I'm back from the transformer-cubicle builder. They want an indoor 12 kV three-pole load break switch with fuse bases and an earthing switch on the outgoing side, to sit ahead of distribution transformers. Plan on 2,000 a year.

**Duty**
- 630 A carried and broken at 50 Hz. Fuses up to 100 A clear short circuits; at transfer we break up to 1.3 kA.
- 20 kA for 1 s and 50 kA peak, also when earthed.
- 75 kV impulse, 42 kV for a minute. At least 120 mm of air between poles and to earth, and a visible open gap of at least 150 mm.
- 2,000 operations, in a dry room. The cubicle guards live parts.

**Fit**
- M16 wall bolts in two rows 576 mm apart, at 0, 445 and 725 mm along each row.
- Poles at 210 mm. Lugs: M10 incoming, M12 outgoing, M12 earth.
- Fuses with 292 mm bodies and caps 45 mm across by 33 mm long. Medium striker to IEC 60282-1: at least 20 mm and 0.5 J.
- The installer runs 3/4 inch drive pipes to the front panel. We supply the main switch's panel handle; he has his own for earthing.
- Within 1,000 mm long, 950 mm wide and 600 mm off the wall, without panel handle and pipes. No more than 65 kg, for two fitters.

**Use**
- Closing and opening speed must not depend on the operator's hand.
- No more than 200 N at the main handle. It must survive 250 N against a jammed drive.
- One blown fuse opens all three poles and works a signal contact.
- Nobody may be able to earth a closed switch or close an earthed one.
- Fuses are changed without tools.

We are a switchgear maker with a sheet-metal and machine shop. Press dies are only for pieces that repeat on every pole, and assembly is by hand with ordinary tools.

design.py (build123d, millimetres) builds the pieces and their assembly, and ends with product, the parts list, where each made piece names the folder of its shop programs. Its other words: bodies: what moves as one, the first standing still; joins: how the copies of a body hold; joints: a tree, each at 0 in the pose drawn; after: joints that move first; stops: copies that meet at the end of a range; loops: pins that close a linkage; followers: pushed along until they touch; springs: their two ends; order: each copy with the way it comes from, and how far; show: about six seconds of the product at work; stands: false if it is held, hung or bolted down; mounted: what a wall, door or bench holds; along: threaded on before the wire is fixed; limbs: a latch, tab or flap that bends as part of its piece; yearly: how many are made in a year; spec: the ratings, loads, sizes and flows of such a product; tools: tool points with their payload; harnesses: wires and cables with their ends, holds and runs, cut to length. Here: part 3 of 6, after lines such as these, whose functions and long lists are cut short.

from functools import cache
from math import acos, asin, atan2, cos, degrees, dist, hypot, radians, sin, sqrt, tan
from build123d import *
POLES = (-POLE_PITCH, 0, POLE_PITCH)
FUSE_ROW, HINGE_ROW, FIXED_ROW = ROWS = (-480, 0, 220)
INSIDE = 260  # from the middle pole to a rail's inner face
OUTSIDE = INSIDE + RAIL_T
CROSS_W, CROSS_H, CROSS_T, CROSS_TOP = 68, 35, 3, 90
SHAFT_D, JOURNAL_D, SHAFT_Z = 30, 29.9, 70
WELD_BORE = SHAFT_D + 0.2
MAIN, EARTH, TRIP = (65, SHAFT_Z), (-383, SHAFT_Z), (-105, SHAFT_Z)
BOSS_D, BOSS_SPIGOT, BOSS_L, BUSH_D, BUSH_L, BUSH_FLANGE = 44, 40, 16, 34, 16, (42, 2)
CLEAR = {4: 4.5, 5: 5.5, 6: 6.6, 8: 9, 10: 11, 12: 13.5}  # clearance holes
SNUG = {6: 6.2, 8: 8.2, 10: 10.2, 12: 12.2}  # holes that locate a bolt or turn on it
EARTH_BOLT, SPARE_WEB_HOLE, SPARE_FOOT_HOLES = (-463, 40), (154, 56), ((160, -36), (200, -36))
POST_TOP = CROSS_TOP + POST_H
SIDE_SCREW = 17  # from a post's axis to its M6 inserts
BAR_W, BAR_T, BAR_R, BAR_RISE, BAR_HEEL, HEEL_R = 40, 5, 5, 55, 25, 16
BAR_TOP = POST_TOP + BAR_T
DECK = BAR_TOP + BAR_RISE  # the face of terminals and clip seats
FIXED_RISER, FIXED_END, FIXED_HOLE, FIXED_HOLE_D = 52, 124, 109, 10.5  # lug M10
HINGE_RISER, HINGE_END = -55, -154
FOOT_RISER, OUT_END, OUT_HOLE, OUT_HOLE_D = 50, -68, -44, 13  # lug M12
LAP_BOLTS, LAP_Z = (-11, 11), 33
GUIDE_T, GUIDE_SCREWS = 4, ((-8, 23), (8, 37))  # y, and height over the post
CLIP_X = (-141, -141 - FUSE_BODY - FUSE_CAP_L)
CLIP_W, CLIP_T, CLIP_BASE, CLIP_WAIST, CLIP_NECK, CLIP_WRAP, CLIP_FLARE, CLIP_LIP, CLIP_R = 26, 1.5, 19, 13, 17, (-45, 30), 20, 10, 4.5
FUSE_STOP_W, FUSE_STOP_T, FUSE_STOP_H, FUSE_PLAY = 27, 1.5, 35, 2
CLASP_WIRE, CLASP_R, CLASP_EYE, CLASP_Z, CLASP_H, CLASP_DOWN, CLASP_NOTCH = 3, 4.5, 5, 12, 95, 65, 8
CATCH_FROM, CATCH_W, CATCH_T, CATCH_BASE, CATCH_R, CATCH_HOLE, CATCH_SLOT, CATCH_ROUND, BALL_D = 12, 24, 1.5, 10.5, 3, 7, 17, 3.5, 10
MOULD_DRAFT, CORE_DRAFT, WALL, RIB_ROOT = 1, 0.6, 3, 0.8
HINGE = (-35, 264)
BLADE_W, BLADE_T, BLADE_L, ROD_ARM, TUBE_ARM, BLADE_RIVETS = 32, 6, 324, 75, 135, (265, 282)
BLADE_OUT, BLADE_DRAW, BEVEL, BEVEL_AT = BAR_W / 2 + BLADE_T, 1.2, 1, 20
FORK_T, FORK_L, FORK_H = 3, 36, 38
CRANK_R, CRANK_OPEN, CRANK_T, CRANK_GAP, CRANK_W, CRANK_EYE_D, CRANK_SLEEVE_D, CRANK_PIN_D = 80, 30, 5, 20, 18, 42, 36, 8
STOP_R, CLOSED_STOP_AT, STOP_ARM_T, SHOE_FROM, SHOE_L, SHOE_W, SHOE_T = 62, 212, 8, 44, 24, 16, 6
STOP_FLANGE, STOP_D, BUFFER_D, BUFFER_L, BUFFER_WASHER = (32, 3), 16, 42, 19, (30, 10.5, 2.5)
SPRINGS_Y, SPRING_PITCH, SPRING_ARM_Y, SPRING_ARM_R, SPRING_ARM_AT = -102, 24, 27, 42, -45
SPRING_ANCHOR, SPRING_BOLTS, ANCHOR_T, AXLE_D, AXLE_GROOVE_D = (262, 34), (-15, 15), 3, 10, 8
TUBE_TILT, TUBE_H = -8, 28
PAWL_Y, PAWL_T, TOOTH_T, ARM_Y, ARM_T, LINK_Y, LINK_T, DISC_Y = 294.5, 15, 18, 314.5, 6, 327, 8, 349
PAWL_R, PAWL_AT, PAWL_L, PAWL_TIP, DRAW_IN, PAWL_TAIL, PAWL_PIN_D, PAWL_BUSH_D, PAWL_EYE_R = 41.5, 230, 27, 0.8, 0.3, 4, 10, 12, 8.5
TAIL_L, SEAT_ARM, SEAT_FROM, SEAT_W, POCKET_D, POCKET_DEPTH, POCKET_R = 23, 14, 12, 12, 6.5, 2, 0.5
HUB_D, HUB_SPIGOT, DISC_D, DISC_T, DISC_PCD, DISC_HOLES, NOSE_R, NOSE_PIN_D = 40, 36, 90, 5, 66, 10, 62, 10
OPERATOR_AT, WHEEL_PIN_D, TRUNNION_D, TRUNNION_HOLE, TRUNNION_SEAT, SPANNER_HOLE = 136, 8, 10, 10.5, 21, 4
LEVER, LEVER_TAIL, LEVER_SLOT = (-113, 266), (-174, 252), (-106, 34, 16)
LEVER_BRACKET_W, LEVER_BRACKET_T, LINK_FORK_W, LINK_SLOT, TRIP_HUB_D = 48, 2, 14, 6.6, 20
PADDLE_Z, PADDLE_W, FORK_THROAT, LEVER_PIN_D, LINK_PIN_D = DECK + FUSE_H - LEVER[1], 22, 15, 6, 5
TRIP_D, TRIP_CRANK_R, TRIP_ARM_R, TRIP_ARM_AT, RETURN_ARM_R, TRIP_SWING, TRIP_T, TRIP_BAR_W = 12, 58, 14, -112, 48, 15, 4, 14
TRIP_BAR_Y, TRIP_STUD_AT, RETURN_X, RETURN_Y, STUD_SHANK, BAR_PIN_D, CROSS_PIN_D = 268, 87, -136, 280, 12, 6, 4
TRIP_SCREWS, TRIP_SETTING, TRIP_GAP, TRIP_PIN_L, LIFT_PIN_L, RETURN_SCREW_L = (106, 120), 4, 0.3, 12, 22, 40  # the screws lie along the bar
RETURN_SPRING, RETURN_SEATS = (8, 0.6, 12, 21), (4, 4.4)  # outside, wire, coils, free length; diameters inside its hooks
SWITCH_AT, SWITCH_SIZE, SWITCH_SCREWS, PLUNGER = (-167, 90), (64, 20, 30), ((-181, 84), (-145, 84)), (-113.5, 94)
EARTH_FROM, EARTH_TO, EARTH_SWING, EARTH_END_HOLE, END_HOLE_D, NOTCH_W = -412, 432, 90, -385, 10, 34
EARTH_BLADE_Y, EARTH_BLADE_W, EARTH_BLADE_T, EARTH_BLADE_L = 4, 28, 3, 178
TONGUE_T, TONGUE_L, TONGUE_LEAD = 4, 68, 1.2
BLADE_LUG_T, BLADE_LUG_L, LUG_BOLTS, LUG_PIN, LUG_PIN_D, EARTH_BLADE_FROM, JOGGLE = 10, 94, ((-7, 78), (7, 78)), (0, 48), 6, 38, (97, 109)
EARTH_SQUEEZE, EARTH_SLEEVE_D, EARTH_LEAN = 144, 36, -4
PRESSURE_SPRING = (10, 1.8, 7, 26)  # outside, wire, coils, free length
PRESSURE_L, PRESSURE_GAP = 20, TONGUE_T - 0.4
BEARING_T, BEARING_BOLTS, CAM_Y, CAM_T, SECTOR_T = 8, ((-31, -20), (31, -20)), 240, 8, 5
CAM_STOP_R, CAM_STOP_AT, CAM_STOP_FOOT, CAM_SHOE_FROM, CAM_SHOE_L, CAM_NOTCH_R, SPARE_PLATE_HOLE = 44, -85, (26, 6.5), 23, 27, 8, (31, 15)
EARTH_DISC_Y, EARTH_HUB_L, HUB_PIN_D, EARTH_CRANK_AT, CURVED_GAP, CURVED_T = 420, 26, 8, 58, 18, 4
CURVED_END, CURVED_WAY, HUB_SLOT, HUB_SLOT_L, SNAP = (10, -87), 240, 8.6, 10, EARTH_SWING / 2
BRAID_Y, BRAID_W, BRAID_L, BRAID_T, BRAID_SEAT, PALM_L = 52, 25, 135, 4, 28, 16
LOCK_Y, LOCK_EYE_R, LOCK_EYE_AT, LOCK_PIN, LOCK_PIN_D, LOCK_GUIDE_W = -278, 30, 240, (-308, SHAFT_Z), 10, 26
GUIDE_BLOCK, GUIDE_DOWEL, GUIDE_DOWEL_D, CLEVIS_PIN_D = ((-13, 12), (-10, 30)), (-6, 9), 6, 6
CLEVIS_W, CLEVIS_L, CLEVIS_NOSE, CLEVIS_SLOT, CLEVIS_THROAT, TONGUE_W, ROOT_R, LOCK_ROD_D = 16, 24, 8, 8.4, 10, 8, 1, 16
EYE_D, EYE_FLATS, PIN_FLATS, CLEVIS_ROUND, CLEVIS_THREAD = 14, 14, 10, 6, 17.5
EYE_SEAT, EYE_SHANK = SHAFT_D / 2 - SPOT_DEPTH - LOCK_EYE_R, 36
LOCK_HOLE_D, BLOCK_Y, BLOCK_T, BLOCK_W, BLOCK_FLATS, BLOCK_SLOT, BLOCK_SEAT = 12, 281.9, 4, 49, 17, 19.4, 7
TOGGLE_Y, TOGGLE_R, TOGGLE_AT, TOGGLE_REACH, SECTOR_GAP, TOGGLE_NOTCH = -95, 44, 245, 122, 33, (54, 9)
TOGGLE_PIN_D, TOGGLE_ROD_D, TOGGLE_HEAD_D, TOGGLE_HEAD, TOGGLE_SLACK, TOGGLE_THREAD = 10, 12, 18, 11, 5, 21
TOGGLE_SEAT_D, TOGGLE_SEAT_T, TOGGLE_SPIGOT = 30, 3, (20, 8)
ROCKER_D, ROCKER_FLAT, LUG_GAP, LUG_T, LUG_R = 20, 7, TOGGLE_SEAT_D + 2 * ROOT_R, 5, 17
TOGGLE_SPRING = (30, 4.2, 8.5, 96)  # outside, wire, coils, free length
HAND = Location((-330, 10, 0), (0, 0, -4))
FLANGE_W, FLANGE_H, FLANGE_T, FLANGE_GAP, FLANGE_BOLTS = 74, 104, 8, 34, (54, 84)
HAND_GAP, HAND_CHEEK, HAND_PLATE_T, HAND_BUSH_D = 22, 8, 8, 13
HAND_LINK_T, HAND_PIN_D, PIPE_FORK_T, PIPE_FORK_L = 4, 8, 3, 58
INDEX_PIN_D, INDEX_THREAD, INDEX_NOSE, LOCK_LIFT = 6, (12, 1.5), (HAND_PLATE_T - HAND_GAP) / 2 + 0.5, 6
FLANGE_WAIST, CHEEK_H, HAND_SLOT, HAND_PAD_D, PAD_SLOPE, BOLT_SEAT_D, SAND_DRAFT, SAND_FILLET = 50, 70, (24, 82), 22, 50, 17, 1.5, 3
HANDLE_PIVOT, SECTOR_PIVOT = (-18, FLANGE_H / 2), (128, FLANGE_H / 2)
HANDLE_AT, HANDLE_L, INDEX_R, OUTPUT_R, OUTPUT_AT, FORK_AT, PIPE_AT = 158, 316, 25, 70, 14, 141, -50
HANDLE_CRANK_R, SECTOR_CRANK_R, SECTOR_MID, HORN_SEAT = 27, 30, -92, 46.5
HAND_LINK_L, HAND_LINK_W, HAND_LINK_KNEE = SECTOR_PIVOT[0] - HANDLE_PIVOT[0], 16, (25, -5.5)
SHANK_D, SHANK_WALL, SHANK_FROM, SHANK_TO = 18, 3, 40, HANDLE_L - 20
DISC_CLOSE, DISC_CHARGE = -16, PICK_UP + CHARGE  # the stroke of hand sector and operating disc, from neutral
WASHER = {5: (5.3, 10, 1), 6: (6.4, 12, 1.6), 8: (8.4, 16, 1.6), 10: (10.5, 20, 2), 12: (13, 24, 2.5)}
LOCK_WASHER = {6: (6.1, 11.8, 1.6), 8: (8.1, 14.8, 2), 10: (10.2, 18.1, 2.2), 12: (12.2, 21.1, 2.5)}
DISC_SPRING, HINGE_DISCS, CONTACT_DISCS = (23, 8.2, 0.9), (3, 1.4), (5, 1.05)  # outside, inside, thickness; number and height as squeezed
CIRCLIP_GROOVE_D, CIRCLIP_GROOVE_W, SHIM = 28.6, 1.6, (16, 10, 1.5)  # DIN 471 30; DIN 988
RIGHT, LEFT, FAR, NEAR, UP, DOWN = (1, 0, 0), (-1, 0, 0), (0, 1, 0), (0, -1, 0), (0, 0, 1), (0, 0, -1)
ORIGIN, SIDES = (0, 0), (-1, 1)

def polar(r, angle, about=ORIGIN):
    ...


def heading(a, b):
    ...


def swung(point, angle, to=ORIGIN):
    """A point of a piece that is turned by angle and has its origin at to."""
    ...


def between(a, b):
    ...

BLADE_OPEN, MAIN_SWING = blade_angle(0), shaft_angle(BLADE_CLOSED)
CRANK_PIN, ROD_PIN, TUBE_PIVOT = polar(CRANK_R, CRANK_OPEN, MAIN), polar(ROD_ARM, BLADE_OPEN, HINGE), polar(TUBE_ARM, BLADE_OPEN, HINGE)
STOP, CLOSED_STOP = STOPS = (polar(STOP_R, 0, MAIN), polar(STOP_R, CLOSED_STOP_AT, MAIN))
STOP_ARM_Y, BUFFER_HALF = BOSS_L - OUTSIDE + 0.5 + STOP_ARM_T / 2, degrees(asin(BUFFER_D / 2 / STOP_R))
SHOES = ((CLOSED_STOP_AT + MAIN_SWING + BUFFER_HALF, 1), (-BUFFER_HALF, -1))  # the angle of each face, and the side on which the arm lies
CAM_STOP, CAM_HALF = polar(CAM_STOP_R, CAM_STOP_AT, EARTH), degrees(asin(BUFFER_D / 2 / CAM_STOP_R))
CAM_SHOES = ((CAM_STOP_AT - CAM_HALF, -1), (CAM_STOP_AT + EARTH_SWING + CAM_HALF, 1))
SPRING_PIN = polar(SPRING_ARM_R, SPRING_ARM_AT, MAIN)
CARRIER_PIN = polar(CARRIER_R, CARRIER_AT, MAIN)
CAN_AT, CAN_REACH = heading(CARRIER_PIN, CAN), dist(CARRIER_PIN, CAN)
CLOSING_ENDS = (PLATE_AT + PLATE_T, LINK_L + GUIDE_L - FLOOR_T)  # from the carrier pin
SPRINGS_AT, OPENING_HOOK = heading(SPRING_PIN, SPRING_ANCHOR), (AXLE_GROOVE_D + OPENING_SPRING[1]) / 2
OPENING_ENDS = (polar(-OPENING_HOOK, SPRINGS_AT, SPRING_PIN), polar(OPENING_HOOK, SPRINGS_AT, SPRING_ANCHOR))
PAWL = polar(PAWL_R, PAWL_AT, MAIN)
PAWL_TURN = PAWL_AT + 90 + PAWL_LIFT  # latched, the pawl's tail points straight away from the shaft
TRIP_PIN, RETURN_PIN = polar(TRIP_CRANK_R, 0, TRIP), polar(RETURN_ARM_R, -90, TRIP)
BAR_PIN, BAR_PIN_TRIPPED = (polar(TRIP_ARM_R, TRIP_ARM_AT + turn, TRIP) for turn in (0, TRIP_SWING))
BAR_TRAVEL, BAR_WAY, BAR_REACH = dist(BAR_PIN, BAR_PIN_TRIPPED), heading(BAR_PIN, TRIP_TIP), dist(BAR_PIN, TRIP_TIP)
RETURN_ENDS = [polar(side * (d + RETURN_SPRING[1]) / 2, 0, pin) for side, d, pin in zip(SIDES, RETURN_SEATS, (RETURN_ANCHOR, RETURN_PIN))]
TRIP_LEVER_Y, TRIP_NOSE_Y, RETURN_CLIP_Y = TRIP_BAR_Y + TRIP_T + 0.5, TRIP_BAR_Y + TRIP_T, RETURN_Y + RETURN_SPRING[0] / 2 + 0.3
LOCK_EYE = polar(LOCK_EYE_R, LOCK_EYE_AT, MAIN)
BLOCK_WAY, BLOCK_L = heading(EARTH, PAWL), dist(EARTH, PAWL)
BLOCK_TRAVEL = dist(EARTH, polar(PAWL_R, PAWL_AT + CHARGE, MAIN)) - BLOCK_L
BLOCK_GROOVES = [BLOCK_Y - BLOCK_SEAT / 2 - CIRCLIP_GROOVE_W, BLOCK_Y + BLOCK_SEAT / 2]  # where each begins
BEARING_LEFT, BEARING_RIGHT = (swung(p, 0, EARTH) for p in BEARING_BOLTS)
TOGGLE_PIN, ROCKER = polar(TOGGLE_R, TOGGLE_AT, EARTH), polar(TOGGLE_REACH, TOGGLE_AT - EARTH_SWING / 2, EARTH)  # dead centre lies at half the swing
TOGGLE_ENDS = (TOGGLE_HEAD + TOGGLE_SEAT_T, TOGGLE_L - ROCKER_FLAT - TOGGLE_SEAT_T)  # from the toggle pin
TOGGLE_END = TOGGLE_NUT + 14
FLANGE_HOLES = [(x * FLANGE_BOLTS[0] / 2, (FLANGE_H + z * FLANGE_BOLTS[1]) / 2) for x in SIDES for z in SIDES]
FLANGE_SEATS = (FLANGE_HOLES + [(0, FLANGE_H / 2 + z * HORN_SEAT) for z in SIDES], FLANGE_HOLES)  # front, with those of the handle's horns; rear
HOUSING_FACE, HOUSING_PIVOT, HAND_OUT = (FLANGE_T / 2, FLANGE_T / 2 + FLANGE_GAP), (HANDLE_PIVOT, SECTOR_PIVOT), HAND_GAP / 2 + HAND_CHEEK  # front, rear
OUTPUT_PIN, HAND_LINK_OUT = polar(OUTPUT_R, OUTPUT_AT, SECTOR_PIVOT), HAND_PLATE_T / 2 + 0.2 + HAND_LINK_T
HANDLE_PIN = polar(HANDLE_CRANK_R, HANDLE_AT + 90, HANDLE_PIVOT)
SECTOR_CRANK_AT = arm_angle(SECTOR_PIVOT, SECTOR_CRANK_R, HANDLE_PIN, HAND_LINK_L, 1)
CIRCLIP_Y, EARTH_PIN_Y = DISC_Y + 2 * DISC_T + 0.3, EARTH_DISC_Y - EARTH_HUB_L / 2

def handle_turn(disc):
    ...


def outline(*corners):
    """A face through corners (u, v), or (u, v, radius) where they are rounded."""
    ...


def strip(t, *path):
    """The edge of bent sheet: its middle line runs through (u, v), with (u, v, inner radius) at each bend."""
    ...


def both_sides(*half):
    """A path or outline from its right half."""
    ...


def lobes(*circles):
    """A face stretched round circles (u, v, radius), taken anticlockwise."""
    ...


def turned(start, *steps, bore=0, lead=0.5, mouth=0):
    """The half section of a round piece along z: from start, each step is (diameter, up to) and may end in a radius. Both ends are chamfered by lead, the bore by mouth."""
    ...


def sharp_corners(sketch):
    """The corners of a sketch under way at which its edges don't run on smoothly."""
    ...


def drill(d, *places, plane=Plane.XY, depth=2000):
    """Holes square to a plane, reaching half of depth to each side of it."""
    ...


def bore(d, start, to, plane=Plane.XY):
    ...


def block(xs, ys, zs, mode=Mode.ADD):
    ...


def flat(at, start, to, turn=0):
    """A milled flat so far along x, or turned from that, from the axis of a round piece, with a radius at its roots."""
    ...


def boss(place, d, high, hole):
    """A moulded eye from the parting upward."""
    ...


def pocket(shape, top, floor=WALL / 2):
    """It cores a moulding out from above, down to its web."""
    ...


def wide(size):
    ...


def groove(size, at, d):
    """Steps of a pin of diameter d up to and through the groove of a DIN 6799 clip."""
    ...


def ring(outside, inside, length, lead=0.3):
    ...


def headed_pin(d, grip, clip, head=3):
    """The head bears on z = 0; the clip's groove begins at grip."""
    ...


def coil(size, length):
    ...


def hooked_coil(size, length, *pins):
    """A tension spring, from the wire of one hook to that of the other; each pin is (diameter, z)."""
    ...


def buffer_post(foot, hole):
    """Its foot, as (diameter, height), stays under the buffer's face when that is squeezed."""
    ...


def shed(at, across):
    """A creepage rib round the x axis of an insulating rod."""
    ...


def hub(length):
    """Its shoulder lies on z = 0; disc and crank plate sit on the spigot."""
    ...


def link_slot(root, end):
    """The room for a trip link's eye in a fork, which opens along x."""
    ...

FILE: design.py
@cache
def make_lever_bracket():
    """Its origin lies under the hinge contact, on the clip's bolt."""
    t, pin, low = LEVER_BRACKET_T, between((CLIP_X[0], DECK - BAR_T), LEVER), -28
    leg = (LEVER_BRACKET_W - t) / 2
    with BuildPart() as bracket:
        extrude(Plane.YZ.offset(-14) * strip(t, *both_sides((leg, -t / 2, t), (leg, low))), 53, RIGHT)
        fillet(bracket.edges().filter_by(Axis.Y).group_by(Axis.Z)[0], 3)
        extrude(outline((16, -9, t), (45, -9), (45, 9), (16, 9, t)), t, DOWN, mode=Mode.SUBTRACT)  # the lever's stem passes here
        drill(CLEAR[8], ORIGIN)
        drill(LEVER_PIN_D, pin, plane=Plane.XZ)
    return bracket.part


@cache
def make_lever_pin():
    d, grip = LEVER_PIN_D - 0.2, LEVER_BRACKET_W + 0.3
    with BuildPart() as pin:
        revolve(turned(-3, (11, 0), *groove(5, grip, d), (d, grip + 4, 1), lead=0), Axis.Z)
        fillet(pin.edges().sort_by(Axis.Z)[0], 2.5)
    return pin.part


@cache
def make_trip_link():
    length = dist(TRIP_PIN, LEVER_TAIL)
    with BuildPart() as link:
        extrude(lobes((0, 0, 5.5), (length, 0, 5.5)), 3, taper=MOULD_DRAFT)
        pocket(lobes((8.5, 0, 2.7), (length - 8.5, 0, 2.7)), 3)
        mirror(about=Plane.XY)
        for k in range(-3, 3):
            shed(length / 2 + (k + 0.5) * 24, 19)
        drill(LINK_PIN_D + 0.2, ORIGIN, (length, 0))
    return link.part


@cache
def make_link_pin():
    return headed_pin(LINK_PIN_D, LINK_FORK_W + 0.3, 4)


@cache
def make_trip_crank(drilled=True):
    with BuildPart() as crank:
        extrude(lobes((0, 0, TRIP_HUB_D / 2), (TRIP_CRANK_R, 0, 6)), LINK_FORK_W / 2, taper=MOULD_DRAFT)
        add(link_slot(TRIP_HUB_D / 4, TRIP_CRANK_R + 10), mode=Mode.SUBTRACT)
        boss(ORIGIN, TRIP_HUB_D, LINK_FORK_W / 2, TRIP_D + 0.05)
        mirror(about=Plane.XY)
        drill(LINK_PIN_D, (TRIP_CRANK_R, 0))
        if drilled:
            drill(CROSS_PIN_D, ORIGIN, plane=Plane.XZ)
    return crank.part


@cache
def make_trip_rod():
    clip = OUTSIDE + 0.3
    with BuildPart() as rod:
        revolve(turned(-OUTSIDE - 4, *groove(10, -clip - 1.25, TRIP_D), *groove(10, clip, TRIP_D), (TRIP_D, TRIP_LEVER_Y + TRIP_T / 2)), Axis.Z)
        drill(CROSS_PIN_D, *((0, y) for y in POLES), plane=Plane.XZ)
    return rod.part


@cache
def make_trip_lever():
    """A pin near its hub pushes the trip bar; the upper arm works the signal switch, the lower one takes the return spring"""
    pin = between(TRIP, BAR_PIN)
    with BuildPart() as lever:
        with BuildSketch() as sketch:
            add(lobes((0, 0, 12), (*pin, TRIP_BAR_W / 2 + 0.5), (0, -RETURN_ARM_R, TRIP_BAR_W / 2)))
            add(lobes((0, 0, 5), (0, PLUNGER[1] - SHAFT_Z + 1, 5)))
            fillet(sharp_corners(sketch), TRIP_T / 2)
        extrude(amount=TRIP_T / 2, both=True)
        drill(TRIP_D + 0.2, ORIGIN)
        drill(BAR_PIN_D, pin, (0, -RETURN_ARM_R))
    return lever.part


@cache
def make_trip_pin():
    """It drives the trip bar"""
    return ring(BAR_PIN_D - 0.1, 0, TRIP_PIN_L)


@cache
def make_lift_pin():
    """It stands in the trip nose, reaches under the blocking bar and lifts the pawl"""
    return ring(BAR_PIN_D - 0.1, 0, LIFT_PIN_L)


@cache
def make_return_pin():
    """Its neck takes the return spring's hook"""
    hook, keep = (y - TRIP_LEVER_Y + TRIP_T / 2 for y in (RETURN_Y, RETURN_CLIP_Y))
    d = BAR_PIN_D - 0.1
    with BuildPart() as pin:
        revolve(turned(0, (d, hook - 0.6), (RETURN_SEATS[1], hook + 0.6), *groove(5, keep, d), (d, keep + 3)), Axis.Z)
    return pin.part


@cache
def make_trip_bar():
    """It runs close along the rail, clear of a socket on the wall bolt; the ends of its slot stop the trip rod"""
    with BuildPart() as bar:
        extrude(lobes((0, 0, TRIP_BAR_W / 2), (TRIP_SCREWS[1], 0, TRIP_BAR_W / 2)), TRIP_T / 2, both=True)
        drill(BAR_PIN_D, ORIGIN)
        drill(5, *((x, 0) for x in TRIP_SCREWS))  # tapped
        with BuildSketch():
            with Locations((TRIP_STUD_AT - BAR_TRAVEL / 2, 0)):
                SlotCenterToCenter(BAR_TRAVEL - 0.3, SNUG[6])
        extrude(amount=TRIP_T, both=True, mode=Mode.SUBTRACT)
    return bar.part


@cache
def make_trip_nose():
    """Its slots set its pin 0.3 clear of the pawl's tail while the switch is closed"""
    half = TRIP_BAR_W / 2
    with BuildPart() as nose:
        with BuildSketch():
            add(lobes((TRIP_SCREWS[0] - TRIP_SETTING / 2, 0, half), (BAR_REACH, 0, half)))
            with Locations(*((x, 0) for x in TRIP_SCREWS)):
                SlotCenterToCenter(TRIP_SETTING, CLEAR[5], mode=Mode.SUBTRACT)
        extrude(amount=TRIP_T / 2, both=True)
        drill(BAR_PIN_D, (BAR_REACH, 0))
    return nose.part


@cache
def make_trip_stud():
    d, bar = BAR_PIN_D - 0.1, TRIP_BAR_Y - OUTSIDE
    with BuildPart() as stud:
        revolve(turned(-STUD_SHANK, (6, 0), (12, bar - TRIP_T / 2 - 0.3), *groove(5, bar + TRIP_T / 2 + 0.3, d), (d, bar + 6)), Axis.Z)
    return stud.part


@cache
def make_return_spring():
    start = RETURN_ENDS[0][0]
    return hooked_coil(RETURN_SPRING, dist(*RETURN_ENDS), (4, RETURN_X - start), (6, RETURN_PIN[0] - start))


# Earthing switch and interlock


@cache
def make_earthing_shaft(milled=True):
    grooves = [step for z in BLOCK_GROOVES for step in ((JOURNAL_D, z), (CIRCLIP_GROOVE_D, z + CIRCLIP_GROOVE_W))]
    with BuildPart() as shaft:
        revolve(turned(EARTH_FROM, (JOURNAL_D, -CAM_Y), (SHAFT_D, CAM_Y), *grooves, (JOURNAL_D, EARTH_TO), lead=1.5), Axis.Z)
        for side in SIDES * milled:  # the blocking bar's slot passes over these flats when the blades lie open
            flat(side * BLOCK_FLATS / 2, BLOCK_GROOVES[0], BLOCK_GROOVES[1] + CIRCLIP_GROOVE_W, -BLOCK_WAY)
        drill(END_HOLE_D, (0, EARTH_END_HOLE), plane=Plane.XZ)
        drill(LOCK_HOLE_D, (0, LOCK_Y), plane=Plane.XZ)  # it faces the interlock pin when the blades lie open
        drill(HUB_PIN_D, (0, EARTH_PIN_Y), plane=Plane.XZ)
        flat(SHAFT_D / 2 - BRAID_T, BRAID_Y - BRAID_SEAT / 2, BRAID_Y + BRAID_SEAT / 2)  # seat of the braid
        drill(10, (0, BRAID_Y), plane=Plane.YZ)  # tapped
    return shaft.part


@cache
def make_blade_sleeve():
    return ring(EARTH_SLEEVE_D, WELD_BORE, 36, lead=1)


@cache
def make_blade_lug():
    """Its 280 mm2 carry 20 kA for a second."""
    with BuildPart() as lug:
        with BuildSketch() as sketch:
            add(outline(*both_sides((EARTH_BLADE_W / 2, 8), (EARTH_BLADE_W / 2, BLADE_LUG_L, 2))))
            Circle(EARTH_SLEEVE_D / 2, mode=Mode.SUBTRACT)
            fillet(sharp_corners(sketch), 1)
        extrude(amount=BLADE_LUG_T / 2, both=True)
        drill(CLEAR[6], *LUG_BOLTS)
        drill(LUG_PIN_D, LUG_PIN)
    return lug.part


@cache
def make_earthing_blade():
    """It is joggled from the lug's face in to the contact's tongue; z = 0 lies midway between a pair."""
    t = EARTH_BLADE_T
    foot, tip = (BLADE_LUG_T + t) / 2, (TONGUE_T + t) / 2
    with BuildPart() as blade:
        extrude(Plane.YZ * strip(t, (EARTH_BLADE_FROM, foot), (JOGGLE[0], foot, t), (JOGGLE[1], tip, t), (EARTH_BLADE_L, tip)), EARTH_BLADE_W / 2, both=True)
        ends = blade.edges().filter_by(Axis.Z).group_by(Axis.Y)
        fillet(ends[0] + ends[-1], 2)
        drill(CLEAR[6], *LUG_BOLTS, (0, EARTH_SQUEEZE))
        drill(LUG_PIN_D, LUG_PIN)
    return blade.part


@cache
def make_pressure_spring():
    """It presses the two earthing blades on their contact with 165 N."""
    return coil(PRESSURE_SPRING, PRESSURE_L)


@cache
def make_pressure_spacer():
    """It keeps the open blades far enough apart for the contact's lead-in"""
    return ring(10, SNUG[6], PRESSURE_GAP)


@cache
def make_stop_cam():
    """The shoe on one finger meets the buffer with the blades closed, that on the other with them open."""
    hub, tip = 21, CAM_SHOE_FROM + CAM_SHOE_L - 2
    finger = ((0, SHOE_T), (tip, SHOE_T, 1), (tip, SHOE_T + 5, 3), (hub, hub + 1, 20), (0, hub - 1))
    with BuildPart() as cam:
        with BuildSketch() as sketch:
            Circle(hub)
            for angle, side in CAM_SHOES:
                add(outline(*((*swung((u, side * v), angle), *r) for u, v, *r in finger[::side])))
            with Locations(BEARING_BOLTS[0]):  # this bolt goes in past the finger
                Circle(CAM_NOTCH_R, mode=Mode.SUBTRACT)
            fillet(sharp_corners(sketch), 2)
        extrude(amount=CAM_T / 2, both=True)
        drill(WELD_BORE, ORIGIN)
    return cam.part


@cache
def make_cam_stop():
    return buffer_post(CAM_STOP_FOOT, 10)  # tapped


@cache
def make_cam_ring():
    return ring(EARTH_SLEEVE_D, WELD_BORE, INSIDE - BEARING_T - CAM_Y - CAM_T / 2 - 0.4)


@cache
def make_link_sector():
    """The pair carries the toggle pin; its spare holes take the link of a door lock or of a position switch."""
    with BuildPart() as sector:
        extrude(outline((-37, 21, 3), (-32, -50, 10), (0, -60, 40), (24, -54, 6), (20, 21, 6)), SECTOR_T / 2, both=True)
        drill(WELD_BORE, ORIGIN)
        drill(8, (-25, 0), (-22, -20))
        drill(TOGGLE_PIN_D, polar(TOGGLE_R, TOGGLE_AT))
    return sector.part


@cache
def make_toggle_pin():
    return headed_pin(TOGGLE_PIN_D, SECTOR_GAP + 2 * SECTOR_T + 0.3, 8)


@cache
def make_toggle_spacer():
    return ring(14, SNUG[TOGGLE_PIN_D], (SECTOR_GAP - TOGGLE_HEAD_D) / 2 - 0.3)


@cache
def make_toggle_rod():
    """Its nut draws the spring together until the pin goes in, and is then backed off"""
    with BuildPart() as rod:
        revolve(turned(-TOGGLE_HEAD, (TOGGLE_HEAD_D, TOGGLE_HEAD), (TOGGLE_ROD_D - 0.2, TOGGLE_END - TOGGLE_THREAD), (10, TOGGLE_END), lead=1), Axis.Z)
        drill(TOGGLE_PIN_D, ORIGIN, plane=Plane.YZ)
    return rod.part


@cache
def make_toggle_seat():
    with BuildPart() as seat:
        revolve(turned(0, (TOGGLE_SEAT_D, TOGGLE_SEAT_T), TOGGLE_SPIGOT, bore=TOGGLE_ROD_D), Axis.Z)
    return seat.part

@cache
def make_toggle_spring():
    """Past dead centre it throws the blades home with 13 J, twice what their contacts take, and it holds them on either stop with 20 N m"""
    return coil(TOGGLE_SPRING, TOGGLE_ENDS[1] - TOGGLE_ENDS[0])


@cache
def make_toggle_rocker():
    """The rod slides through it; the spring's seat lies in its flat and keeps it between the lugs"""
    end = LUG_GAP / 2 + LUG_T + 2
    with BuildPart() as rocker:
        revolve(turned(-end, (ROCKER_D - 0.3, end), lead=1), Axis.Z)
        flat(ROCKER_FLAT, *wide(LUG_GAP))
        drill(TOGGLE_ROD_D, ORIGIN, plane=Plane.YZ)
    return rocker.part


@cache
def make_toggle_lug():
    """It fills the corner of the fuse member that takes the spring's thrust"""
    back, top = between(ROCKER, (FUSE_ROW - CROSS_W / 2 + CROSS_T, CROSS_TOP - CROSS_T))
    corner, front = 5, back + 50
    with BuildPart() as lug:
        shape = ((front, top, 2), (back + corner, top, 2), (back, top - corner, 2), (back, LUG_R + 6, 5), (-LUG_R, LUG_R - 5, 5), (-LUG_R, -LUG_R, LUG_R), (LUG_R - 5, -LUG_R, LUG_R), (front, top - 10, 5))
        extrude(outline(*shape), LUG_T / 2, both=True)
        drill(ROCKER_D, ORIGIN)
    return lug.part


@cache
def make_bearing_plate():
    with BuildPart() as plate:
        extrude(outline(*both_sides((14, -CAM_STOP_R - 17, 8), (46, -45, 3), (46, 25, 3))), BEARING_T / 2, both=True)
        drill(SHAFT_D, ORIGIN)
        drill(SNUG[8], *BEARING_BOLTS, SPARE_PLATE_HOLE)
        drill(SNUG[10], polar(CAM_STOP_R, CAM_STOP_AT))  # a bolt holds the cam's stop here for welding
    return plate.part


@cache
def make_braid_palm():
    with BuildPart() as palm:
        extrude(outline(*both_sides((BRAID_W / 2, -PALM_L, 1), (BRAID_W / 2, 12, 3))), BRAID_T, UP)
        drill(CLEAR[10], ORIGIN)
    return palm.part


@cache
def make_earthing_hub():
    """The shaft's cross pin runs in its two slots, so that past dead centre the toggle throws the blades ahead of the hand."""
    middle = (0, -EARTH_HUB_L / 2)
    with BuildPart() as piece:
        hub(EARTH_HUB_L)
        for turn in (1, SNAP - 1):
            drill(HUB_SLOT, middle, plane=Plane.XZ.rotated((0, 0, turn)))
        with BuildSketch(Plane.XZ.rotated((0, 0, SNAP / 2))):
            with Locations(middle):
                SlotCenterToCenter(HUB_SLOT_L, HUB_SLOT)
        extrude(amount=HUB_D, both=True, mode=Mode.SUBTRACT)
    return piece.part


@cache
def make_curved_link():
    """It reaches round the disc to the stud of the drive pipe."""
    width = 22
    with BuildPart() as link:
        extrude(strip(width, ORIGIN, (*polar(-66, CURVED_WAY, CURVED_END), 30), CURVED_END), CURVED_T / 2, both=True)
        Cylinder(width / 2, CURVED_T)
        drill(SNUG[10], ORIGIN)
    return link.part


@cache
def make_link_stud():
    with BuildPart() as stud:
        revolve(turned(-22, (CURVED_GAP, 2), (20, 35), lead=1), Axis.Z)  # its head fits a 3/4 inch pipe, and ends short of the wall
    return stud.part


@cache
def make_link_spacer():
    return ring(16, SNUG[10], (CURVED_GAP - DISC_T) / 2 - 0.2)


@cache
def make_nose_pin():
    return headed_pin(NOSE_PIN_D, CURVED_GAP + 2 * CURVED_T + 0.3, 8)


def clevis_tongue(back):
    """Flats and pin hole of an eye at the origin, on a round piece that runs down -z."""
    for side in SIDES:
        flat(side * TONGUE_W / 2, -back, EYE_D)
    drill(CLEVIS_PIN_D, ORIGIN, plane=Plane.YZ)


@cache
def make_interlock_eye():
    with BuildPart() as eye:
        revolve(turned(EYE_SEAT - EYE_SHANK, (8, EYE_SEAT), (EYE_D, 0), lead=0), Axis.Z)
        chamfer(eye.edges().sort_by(Axis.Z)[0], 0.8)
        Sphere(EYE_D / 2)
        clevis_tongue(EYE_FLATS)
    return eye.part


@cache
def make_interlock_pin():
    with BuildPart() as pin:
        revolve(turned(EARTH[0] + SHAFT_D / 2 + 0.5 - LOCK_PIN[0], (LOCK_PIN_D - 0.1, -12), (EYE_D, EYE_D / 2), lead=1), Axis.Z)
        clevis_tongue(PIN_FLATS)
    return pin.part


@cache
def make_interlock_guide():
    """Its origin lies on the rail's outer face, on its bolt."""
    with BuildPart() as guide:
        block(*GUIDE_BLOCK, (0, LOCK_GUIDE_W))
        drill(GUIDE_DOWEL_D, GUIDE_DOWEL, depth=LOCK_GUIDE_W)  # a spring pin keeps it from turning
        drill(CLEAR[8], ORIGIN)
        drill(LOCK_PIN_D, (-BEARING_BOLTS[1][1], -OUTSIDE - LOCK_Y), plane=Plane.YZ)
    return guide.part


@cache
def make_clevis():
    with BuildPart() as clevis:
        extrude(Plane.YZ * outline(*both_sides((CLEVIS_W / 2, -CLEVIS_NOSE, CLEVIS_ROUND), (CLEVIS_W / 2, CLEVIS_L))), CLEVIS_W / 2, both=True)
        extrude(Plane.XZ * outline(*both_sides((CLEVIS_SLOT / 2, -CLEVIS_W), (CLEVIS_SLOT / 2, CLEVIS_THROAT, ROOT_R))), CLEVIS_W, both=True, mode=Mode.SUBTRACT)
        drill(CLEVIS_PIN_D, ORIGIN, plane=Plane.YZ)
        bore(10, CLEVIS_L - CLEVIS_THREAD, CLEVIS_L)
    return clevis.part


@cache
def make_clevis_pin():
    return headed_pin(CLEVIS_PIN_D, CLEVIS_W + 0.3, 5)


@cache
def make_interlock_rod():
    length, thread = dist(LOCK_PIN, LOCK_EYE), CLEVIS_L + 14
    with BuildPart() as rod:
        revolve(turned(12, (10, thread), (LOCK_ROD_D, length - thread), (10, length - 12), lead=1), Axis.Z)
    return rod.part


@cache
def make_blocking_bar():
    """The carrier draws its slot over the flats of the open earthing shaft, which stands at the origin.
    So the springs can't be charged while the feeder is earthed, nor the feeder earthed while they are charged"""
    half, window, slot = BLOCK_W / 2, SHAFT_D / 2 + 0.3, BLOCK_SLOT / 2
    end = -BLOCK_TRAVEL - window - 1
    head = ((end - half + slot, half, 10), (SHAFT_D / 2, half, 20), (50, 14, 40))
    under, over = ((70, -8, 20), (48, -1.5, 20), (30, -1.5, 20), (0, -7)), ((0, 6), (42, 6, 20), (70, 8, 20))  # from the eye; the neck passes between lift pin and catch wheel
    with BuildPart() as bar:
        with BuildSketch() as sketch:
            add(outline(*((u, -v, r) for u, v, r in head), *((BLOCK_L - back, *rest) for back, *rest in under + over), *head[::-1]))
            with Locations((BLOCK_L, 0)):
                Circle(PAWL_EYE_R + 0.5)
            fillet(sharp_corners(sketch), BLOCK_T)
            keyhole = ((end, slot, 4), (-window, slot, 0.5), (-window, window, 2), (window, window, window))
            add(outline(*((u, -v, r) for u, v, r in keyhole), *keyhole[::-1]), mode=Mode.SUBTRACT)
        extrude(amount=BLOCK_T / 2, both=True)
        drill(PAWL_PIN_D + 0.1, (BLOCK_L, 0))
    return bar.part


# Hand mechanism: nuts on the four flange bolts clamp the cubicle's sheet to the front housing; those on both sides of the rear flange set it to the links' length


def housing_body(rear, stock=0):
    """Flange and cheeks as one block, drafted to both sides of x = 0; stock lies on the face that meets the panel."""
    side, slope = 1 if rear else -1, tan(radians(SAND_DRAFT))
    face, mid, tip = HOUSING_FACE[rear], FLANGE_H / 2, FLANGE_W / 2
    back, ear, waist = face + side * (FLANGE_T + 2.3), FLANGE_H - FLANGE_BOLTS[1], FLANGE_WAIST / 2
    y, half = HOUSING_PIVOT[rear][0], CHEEK_H / 2
    end, high, r = (y + 20, 18, 19) if rear else (y - 36, half, half - 1)
    lug = ((tip, mid - ear, 7), (tip, mid - tip * slope, 9))
    upper = [(waist, mid - ear - (tip - waist) * slope, SAND_FILLET), *lug]
    right = [*((x, -z, r) for x, z, r in upper[::-1]), *upper]
    rim = [(0, -mid), *right, (0, mid), *((-x, z, r) for x, z, r in right[::-1])]
    front = [(-tip, face - side * stock), (0, face - side * (stock + tip * slope)), (tip, face - side * stock)] if stock else [(-tip, face), (tip, face)]
    with BuildPart() as body:
        extrude(Plane.XZ.offset(-face) * Pos(0, mid) * outline(*rim), 2 * FLANGE_T, both=True)
        extrude(Plane.XY.offset(mid) * outline(*front, (tip, back - side * tip * slope), (0, back), (-tip, back - side * tip * slope)), FLANGE_H, both=True, mode=Mode.INTERSECT)
        cheek = Plane.YZ * outline((face + side * 2, mid - half), (end, mid - high, r), (end, mid + high, r), (face + side * 2, mid + half))
        for way in (RIGHT, LEFT):
            extrude(cheek, HAND_OUT, way, taper=SAND_DRAFT)
        roots = [e for e in body.edges() if abs(e.center().Y - back) < 1 and abs(e.center().X) > 1 and abs(e.center().X) < HAND_OUT + 0.1 and abs(e.center().Z - mid) < half + 0.1]
        fillet(roots, SAND_FILLET)
    return body.part


def housing_slot(rear, stock=0, reach=10):
    """The cored room between the cheeks, with its pads for pivot and lock pin."""
    pivot, (side, top) = HOUSING_PIVOT[rear], (size / 2 for size in HAND_SLOT)
    corner, high = top - side * tan(radians(SAND_DRAFT)), side - HAND_GAP / 2
    foot = HAND_PAD_D / 2 + high * tan(radians(PAD_SLOPE))
    ends = (HOUSING_FACE[rear] - reach, pivot[0] + 20 + reach) if rear else (pivot[0] - 36 - reach, HOUSING_FACE[rear] + reach)
    pad = lobes((*pivot, foot), (*(polar(2, 0, pivot) if rear else polar(INDEX_R, 90, pivot)), foot - (0 if rear else 2)))
    window = outline((0, -top), (side, -corner, SAND_FILLET), (side, corner, SAND_FILLET), (0, top), (-side, corner, SAND_FILLET), (-side, -corner, SAND_FILLET))
    with BuildPart() as slot:
        extrude(Plane.XZ.offset(-ends[0]) * Pos(0, FLANGE_H / 2) * window, ends[1] - ends[0], FAR)
        for way in SIDES:
            extrude(Plane.YZ.offset(way * side) * pad, high + stock, (-way, 0, 0), taper=PAD_SLOPE, mode=Mode.SUBTRACT)
    return slot.part


def hand_housing(rear):
    side, pivot = 1 if rear else -1, HOUSING_PIVOT[rear]
    with BuildPart() as housing:
        add(housing_body(rear))
        add(housing_slot(rear), mode=Mode.SUBTRACT)
        drill(CLEAR[8], *FLANGE_HOLES, plane=Plane.XZ)
        drill(BOLT_SEAT_D, *FLANGE_SEATS[rear], plane=Plane.XZ.offset(-HOUSING_FACE[rear] - 2 * side * FLANGE_T), depth=2 * FLANGE_T)  # spot faces
        drill(SNUG[10], pivot, plane=Plane.YZ)
        if not rear:  # tapped for the lock pin
            drill(INDEX_THREAD[0], polar(INDEX_R, 90, pivot), plane=Plane.YZ.offset(HAND_GAP), depth=HAND_GAP)
    return housing.part


@cache
def make_front_housing():
    return hand_housing(False)


@cache
def make_rear_housing():
    return hand_housing(True)


@cache
def make_handle_hub():
    """The handle points along +x; the lock pin finds a hole at closed, neutral and charged, and one for transport.
    Two horns meet the front flange and end the stroke, 24 degrees short of the links' dead centres"""
    face, tip = HOUSING_FACE[0] - FLANGE_T - HANDLE_PIVOT[0], HORN_SEAT + 3
    horn = ((face, 0), (face, tip, 2), (face - 9, tip, 4), (-face, 20))
    with BuildPart() as plate:
        Cylinder(HANDLE_CRANK_R + HAND_PIN_D, HAND_PLATE_T)
        for disc, side in ((DISC_CLOSE, 1), (DISC_CHARGE, -1)):
            extrude(Rot(0, 0, -HANDLE_AT - handle_turn(disc)) * outline(*((u, side * v, *r) for u, v, *r in horn)), HAND_PLATE_T / 2, both=True)
        extrude(outline((0, -14), (62, -14, 2), (62, 14, 2), (0, 14)), HAND_PLATE_T / 2, both=True)
        block((SHANK_FROM, 62), wide(SHANK_D + 0.2), wide(HAND_PLATE_T), Mode.SUBTRACT)
        drill(HAND_BUSH_D, ORIGIN)
        drill(HAND_PIN_D, (0, HANDLE_CRANK_R))
        drill(SNUG[INDEX_PIN_D], *(polar(INDEX_R, 90 - HANDLE_AT - turn) for turn in (0, *map(handle_turn, (DISC_CLOSE, 0, DISC_CHARGE)))))
    return plate.part


@cache
def make_handle_shank():
    with BuildPart() as tube:
        revolve(turned(SHANK_FROM, (SHANK_D, SHANK_TO), bore=SHANK_D - 2 * SHANK_WALL, lead=0), Axis.Z)
    return tube.part


@cache
def make_handle_grip():
    with BuildPart() as grip:
        revolve(Plane.XZ * outline((0, -105), (11.5, -105, 1), (12, -24, 3), (19.5, -20, 5), (19.5, -3, 8), (4, 0, 20), ORIGIN), Axis.Z)
        bore(18, -105, -20)
    return grip.part


@cache
def make_hand_link():
    """Its knee clears the handle's pivot; the handle swings further than the sector, and takes 175 N to charge the spring."""
    ends = (ORIGIN, (HAND_LINK_L, 0))
    with BuildPart() as link:
        with BuildSketch() as sketch:
            add(strip(HAND_LINK_W, ends[0], (*HAND_LINK_KNEE, 10), ends[1]))
            with Locations(*ends):
                Circle(9)
            fillet(sharp_corners(sketch), HAND_LINK_T)
        extrude(amount=HAND_LINK_T / 2, both=True)
        drill(HAND_PIN_D, *ends)
    return link.part


@cache
def make_hand_link_pin():
    return headed_pin(HAND_PIN_D, 2 * HAND_LINK_OUT + 0.3, 6, head=2)


@cache
def make_hand_sector():
    """Near half stroke, where the load is greatest, its arm stands square to the drive pipe."""
    crank, out = polar(SECTOR_CRANK_R, SECTOR_CRANK_AT), polar(OUTPUT_R, OUTPUT_AT)
    with BuildPart() as sector:
        extrude(lobes((*crank, 9), (*out, 13), (*polar(32, 70), 11), (*polar(32, 110), 11)), HAND_PLATE_T / 2, both=True)
        drill(HAND_BUSH_D, ORIGIN, out)
        drill(HAND_PIN_D, crank)
        drill(8, *(polar(31, angle) for angle in (20, 50, 80, 110)))
    return sector.part


@cache
def make_hand_spacer():
    """Two meet inside a plate, which turns on their spigots while the bolt holds them fast."""
    with BuildPart() as spacer:
        revolve(turned(0, (HAND_BUSH_D - 0.1, HAND_PLATE_T / 2 + 0.2), (15, HAND_GAP / 2), bore=SNUG[10], lead=0.3), Axis.Z)
    return spacer.part


@cache
def make_pipe_fork():
    t, length = PIPE_FORK_T, PIPE_FORK_L
    leg = (HAND_GAP + t) / 2
    with BuildPart() as fork:
        extrude(Plane.XZ * strip(t, *both_sides((leg, length - t / 2, t), (leg, -12))), 12, both=True)
        fillet(fork.edges().filter_by(Axis.X).group_by(Axis.Z)[0], 8)
        drill(SNUG[10], ORIGIN, plane=Plane.YZ)
        drill(SNUG[12], ORIGIN)
    return fork.part


@cache
def make_pipe_stud():
    with BuildPart() as stud:
        revolve(turned(PIPE_FORK_L - 2 * PIPE_FORK_T, (12, PIPE_FORK_L), (20, PIPE_FORK_L + 8), (12, 100), (20, 120), lead=1), Axis.Z)  # its head fits a 3/4 inch pipe
    return stud.part


# Where the copies stand


def upright(point, y, turn=0):
    """For a flat piece that stands square to the shafts."""
    return Plane(at(point, y), x_dir=way(turn), z_dir=NEAR).location


def across(point, y, side=1, turn=0):
    """For a round piece that lies along the shafts, with its z toward that side."""
    return Plane(at(point, y), x_dir=way(turn), z_dir=(0, side, 0)).location


def pointing(point, y, angle, by=0):
    """For a round piece whose z points at that angle, from so far beyond the point."""
    return Plane(at(polar(by, angle, point), y), x_dir=FAR, z_dir=way(angle)).location


def at(point, y):
    return point[0], y, point[1]


def way(angle, far=1):
    return at(polar(far, angle), 0)


def hand_flat(point, x, turn=0, side=1):
    return HAND * Plane((x, *point), x_dir=(0, *polar(1, turn)), z_dir=(side, 0, 0)).location


def hand_round(point, x, angle, by=0):
    return HAND * Plane((x, *polar(by, angle, point)), x_dir=RIGHT, z_dir=(0, *polar(1, angle))).location


def per_pole(*places):
    return [Pos(0, y, 0) * place for y in POLES for place in places]


def on_posts(rows, z, xs=(0,), angle=90):
    return per_pole(*(pointing((row + x, z), 0, angle) for row in rows for x in xs))


def squeeze(point, discs, high):
    """Places of disc springs that face each other in pairs, a washer and a lock nut on the end of a blade bolt."""
    stack = [((k + k % 2) * high, (-1) ** k) for k in range(discs)]
    return [across(point, -BLADE_OUT - by, -side) for by, side in (*stack, (discs * high, 1), (discs * high + W8, 1))]


W5, W6, W8, W10, W12 = (size[2] for size in WASHER.values())
L6, L8, L10, L12 = (size[2] for size in LOCK_WASHER.values())
TUBE_AT = BLADE_OPEN + TUBE_TILT
TUBE_AXIS = swung((0, TUBE_H), TUBE_AT, TUBE_PIVOT)
TUBES = per_pole(pointing(TUBE_AXIS, 0, TUBE_AT))
LOCK_AT = heading(LOCK_PIN, LOCK_EYE)
SPRING_YS = [SPRINGS_Y + side * SPRING_PITCH / 2 for side in SIDES]
AXLE_Y, CRANK_Y, SECTOR_OUT = SPRING_ARM_Y + CRANK_T / 2, CRANK_GAP / 2 + CRANK_T, SECTOR_GAP / 2 + SECTOR_T
UNDER_CROSS, BUFFER_GRIP = CROSS_TOP - CROSS_T, BUFFER_L + BUFFER_WASHER[2]
BUFFERS = [*(across(point, STOP_FLANGE[1] - INSIDE) for point in STOPS), *(across(CAM_STOP, side * (INSIDE - BEARING_T - CAM_STOP_FOOT[1]), -side) for side in SIDES)]
FIXED_X, LAP_X = FIXED_ROW + FIXED_RISER, FUSE_ROW + FOOT_RISER
SIDE_FIXINGS = [row + side * SIDE_SCREW for row in ROWS for side in SIDES][:-1]  # the last insert holds the arc catch
CLIP_UNDER = (DECK - BAR_T - LEVER_BRACKET_T, DECK - BAR_T)
HINGE_STACK, CONTACT_STACK = BLADE_STACKS = (squeeze(HINGE, *HINGE_DISCS), squeeze(TUBE_PIVOT, *CONTACT_DISCS))
EARTH_OUT, PRESSURE_BOLT = TONGUE_T / 2 + EARTH_BLADE_T, polar(EARTH_SQUEEZE, 90 + EARTH_LEAN, EARTH)
PRESSURE_Y = EARTH_BLADE_Y - EARTH_OUT - W6  # the seat of its spring
BEARING_FIXINGS = ((BEARING_LEFT, -1), (BEARING_LEFT, 1), (BEARING_RIGHT, 1))
DISCS = ((MAIN, DISC_Y, OPERATOR_AT), (EARTH, EARTH_DISC_Y, EARTH_CRANK_AT))
DISC_BOLTS = [(polar(DISC_PCD / 2, turn + k * 360 / DISC_HOLES, axis), y) for axis, y, turn in DISCS for k in (3, 8)]
NOSE_Y, NOSE_OUT = EARTH_DISC_Y + 1.5 * DISC_T, CURVED_GAP / 2 + CURVED_T
CLOSING_SEATS = [polar(along, CAN_AT, CARRIER_PIN) for along in CLOSING_ENDS]
PAWL_SEATS = [swung((x, -SEAT_ARM), PAWL_TURN, PAWL) for x in (PAWL_TAIL - POCKET_DEPTH, SEAT_FROM + POCKET_DEPTH)]
SHIMS_Y = (BLOCK_Y - BLOCK_T / 2 - SHIM[2] - 0.1, *(BLOCK_Y + BLOCK_T / 2 + 0.05 + k * SHIM[2] for k in (0, 1)), PAWL_Y + PAWL_T / 2 + 0.2)
SWITCH_Y, TRIP_FIXINGS = OUTSIDE + SWITCH_SIZE[1] / 2, [polar(x, BAR_WAY, BAR_PIN) for x in TRIP_SCREWS]
BRAID_FRAME, BRAID_SHAFT = (FUSE_ROW + CROSS_W / 2, SHAFT_Z), polar(SHAFT_D / 2 - BRAID_T, 0, EARTH)
HAND_PINS = [HANDLE_PIN, polar(SECTOR_CRANK_R, SECTOR_CRANK_AT, SECTOR_PIVOT)]
LUG_FIXINGS, LUG_OUT = [swung(point, EARTH_LEAN, EARTH) for point in LUG_BOLTS], BLADE_LUG_T / 2 + EARTH_BLADE_T

PLACES = {
    "Far rail": [Pos(0, INSIDE, 0)],
    "Near rail": [Pos(0, -INSIDE, 0)],
    "Fuse member": [Pos(FUSE_ROW, 0, CROSS_TOP)],
    "Hinge member": [Pos(HINGE_ROW, 0, CROSS_TOP)],
    "Contact member": [Pos(FIXED_ROW, 0, CROSS_TOP)],
    "Bearing boss": [across(MAIN, side * OUTSIDE, -side) for side in SIDES],
    "Main bush": [across(MAIN, side * OUTSIDE, side) for side in SIDES],
    "Earth bolt": [across(EARTH_BOLT, -OUTSIDE - W12, -1)],
    "Earth washer": [across(EARTH_BOLT, -OUTSIDE, -1)],
    "Earth nut": [across(EARTH_BOLT, -INSIDE)],
    "Main shaft": [across(MAIN, 0, turn=LOCK_EYE_AT)],
    "Crank arm": per_pole(*(upright(MAIN, side * (CRANK_GAP + CRANK_T) / 2, CRANK_OPEN) for side in SIDES)),
    "Crank sleeve": per_pole(across(MAIN, -CRANK_GAP / 2)),
    "Spring arm": [upright(MAIN, SPRINGS_Y + side * SPRING_ARM_Y) for side in SIDES],
    "Stop arm": [upright(MAIN, STOP_ARM_Y)],
    "Stop shoe": [upright(swung((SHOE_FROM, side * SHOE_T / 2), angle, MAIN), STOP_ARM_Y + STOP_ARM_T / 2, angle) for angle, side in SHOES],
    "Shaft collar": [across(MAIN, OUTSIDE - BOSS_L - 0.5, -1)],
    "Open stop": [across(STOP, -INSIDE)],
    "Closed stop": [across(CLOSED_STOP, -INSIDE)],
    "Buffer": BUFFERS,
    "Buffer washer": [place * Pos(0, 0, BUFFER_L) for place in BUFFERS],
    "Buffer bolt": [place * Pos(0, 0, BUFFER_GRIP + L10) for place in BUFFERS[1:]],
    "Stop bolt": [BUFFERS[0] * Pos(0, 0, BUFFER_GRIP)],
    "Stop washer": [across(STOP, -OUTSIDE, -1), *(place * Pos(0, 0, BUFFER_GRIP) for place in BUFFERS[1:])],
    "Stop nut": [across(STOP, -OUTSIDE - L10, -1)],
    "Spring bracket": [Pos(FIXED_ROW, SPRINGS_Y, UNDER_CROSS)],
    "Anchor bolt": [Pos(FIXED_ROW + x, SPRINGS_Y, CROSS_TOP + W8) for x in SPRING_BOLTS],
    "Anchor washer": [Pos(FIXED_ROW + x, SPRINGS_Y, CROSS_TOP) for x in SPRING_BOLTS],
    "Anchor nut": [pointing((FIXED_ROW + x, UNDER_CROSS), SPRINGS_Y, -90, ANCHOR_T) for x in SPRING_BOLTS],
    "Spring axle": [across(point, SPRINGS_Y + AXLE_Y, -1) for point in (SPRING_PIN, SPRING_ANCHOR)],
    "Axle clip": [across(point, SPRINGS_Y - AXLE_Y - 0.3, -1, 90) for point in (SPRING_PIN, SPRING_ANCHOR)],
    "Opening spring": [pointing(OPENING_ENDS[0], y, SPRINGS_AT) * Rot(0, 0, 90) for y in SPRING_YS],
    "Post": per_pole(*(Pos(row, 0, CROSS_TOP) for row in ROWS)),
    "Foot insert": on_posts(ROWS, CROSS_TOP),
    "Head insert": on_posts(ROWS, POST_TOP, angle=-90),
    "Side insert": on_posts(ROWS, POST_TOP, (-SIDE_SCREW, SIDE_SCREW), -90),
    "Post bolt": on_posts(ROWS, UNDER_CROSS - L12, angle=-90),
    "Post washer": on_posts(ROWS, UNDER_CROSS, angle=-90),
    "Fixed contact": per_pole(Pos(FIXED_ROW, 0, POST_TOP)),
    "Hinge contact": per_pole(Pos(HINGE_ROW, 0, POST_TOP)),
    "Terminal foot": per_pole(Pos(FUSE_ROW, 0, POST_TOP)),
    "Outgoing terminal": per_pole(Pos(FUSE_ROW, 0, POST_TOP)),
    "Earth contact": per_pole(Pos(LAP_X + 2 * BAR_T, 0, POST_TOP)),
    "Contact washer": on_posts(ROWS, BAR_TOP),
    "Contact screw": on_posts(ROWS[1:], BAR_TOP + L10),
    "Foot bolt": on_posts(ROWS[:1], BAR_TOP + L10),
    "Side washer": per_pole(*(Pos(x, 0, BAR_TOP) for x in SIDE_FIXINGS)),
    "Side bolt": per_pole(*(Pos(x, 0, BAR_TOP + L6) for x in SIDE_FIXINGS)),
    "Lap bolt": per_pole(*(pointing((LAP_X, POST_TOP + LAP_Z), y, 0, 2 * BAR_T + TONGUE_T) for y in LAP_BOLTS)),
    "Lap washer": per_pole(*(pointing((LAP_X, POST_TOP + LAP_Z), y, 180) for y in LAP_BOLTS)),
    "Lap nut": per_pole(*(pointing((LAP_X, POST_TOP + LAP_Z), y, 180, L6) for y in LAP_BOLTS)),
    "Edge guard": per_pole(Pos(FIXED_ROW, 0, POST_TOP)),
    "Hinge guard": per_pole(Location((HINGE_ROW, 0, POST_TOP), (0, 0, 180))),
    "Blade guide": per_pole(Pos(FIXED_X, 0, POST_TOP)),
    "Guide screw": per_pole(*(pointing((FIXED_X, POST_TOP + z), y, 180, GUIDE_T) for y, z in GUIDE_SCREWS)),
    "Guide washer": per_pole(*(pointing((FIXED_X, POST_TOP + z), y, 0, BAR_T) for y, z in GUIDE_SCREWS)),
    "Guide nut": per_pole(*(pointing((FIXED_X, POST_TOP + z), y, 0, BAR_T + W5) for y, z in GUIDE_SCREWS)),
    "Arc catch": per_pole(Pos(FIXED_ROW, 0, BAR_TOP)),
    "Catch screw": per_pole(Pos(FIXED_ROW + SIDE_SCREW, 0, BAR_TOP + CATCH_T)),
    "Hinge fork": per_pole(Pos(HINGE_RISER, 0, HINGE[1])),
    "Fork bolt": per_pole(pointing((HINGE_RISER, HINGE[1]), 0, 0, FORK_T)),
    "Fork washer": per_pole(pointing((HINGE_RISER, HINGE[1]), 0, 180, BAR_T)),
    "Fork nut": per_pole(pointing((HINGE_RISER, HINGE[1]), 0, 180, BAR_T + L8)),
    "Fuse clip": per_pole(*(Pos(x, 0, DECK) for x in CLIP_X)),
    "Clip bolt": per_pole(*(Pos(x, 0, DECK + CLIP_T + FUSE_STOP_T) for x in CLIP_X)),
    "Fuse stop": per_pole(*(Location((x, 0, DECK + CLIP_T), (0, 0, turn)) for x, turn in zip(CLIP_X, (180, 0)))),
    "Clip lock washer": per_pole(*(pointing(point, 0, -90) for point in zip(CLIP_X, CLIP_UNDER))),
    "Clip nut": per_pole(*(pointing(point, 0, -90, L8) for point in zip(CLIP_X, CLIP_UNDER))),
    "Clasp": [Location((x, y, DECK + CLASP_Z), (0, CLASP_DOWN * ((x, y) == (CLIP_X[0], 0)), 0)) for y in POLES for x in CLIP_X],
    "Blade": per_pole(*(across(HINGE, side * (BAR_W + BLADE_T) / 2, -side, BLADE_OPEN) for side in SIDES)),
    "Arcing stud": per_pole(*(across(polar(x, BLADE_OPEN, HINGE), side * BLADE_OUT, side) for side in SIDES for x in BLADE_RIVETS)),
    "Blade bolt": per_pole(*(across(point, BLADE_OUT) for point in (HINGE, TUBE_PIVOT))),  # heads toward the drive, since the threads stand out further
    "Blade disc spring": per_pole(*HINGE_STACK[:-2]),
    "Contact disc spring": per_pole(*CONTACT_STACK[:-2]),
    "Blade washer": per_pole(*(stack[-2] for stack in BLADE_STACKS)),
    "Blade nut": per_pole(*(stack[-1] for stack in BLADE_STACKS), across(ROD_PIN, -BLADE_OUT, -1)),
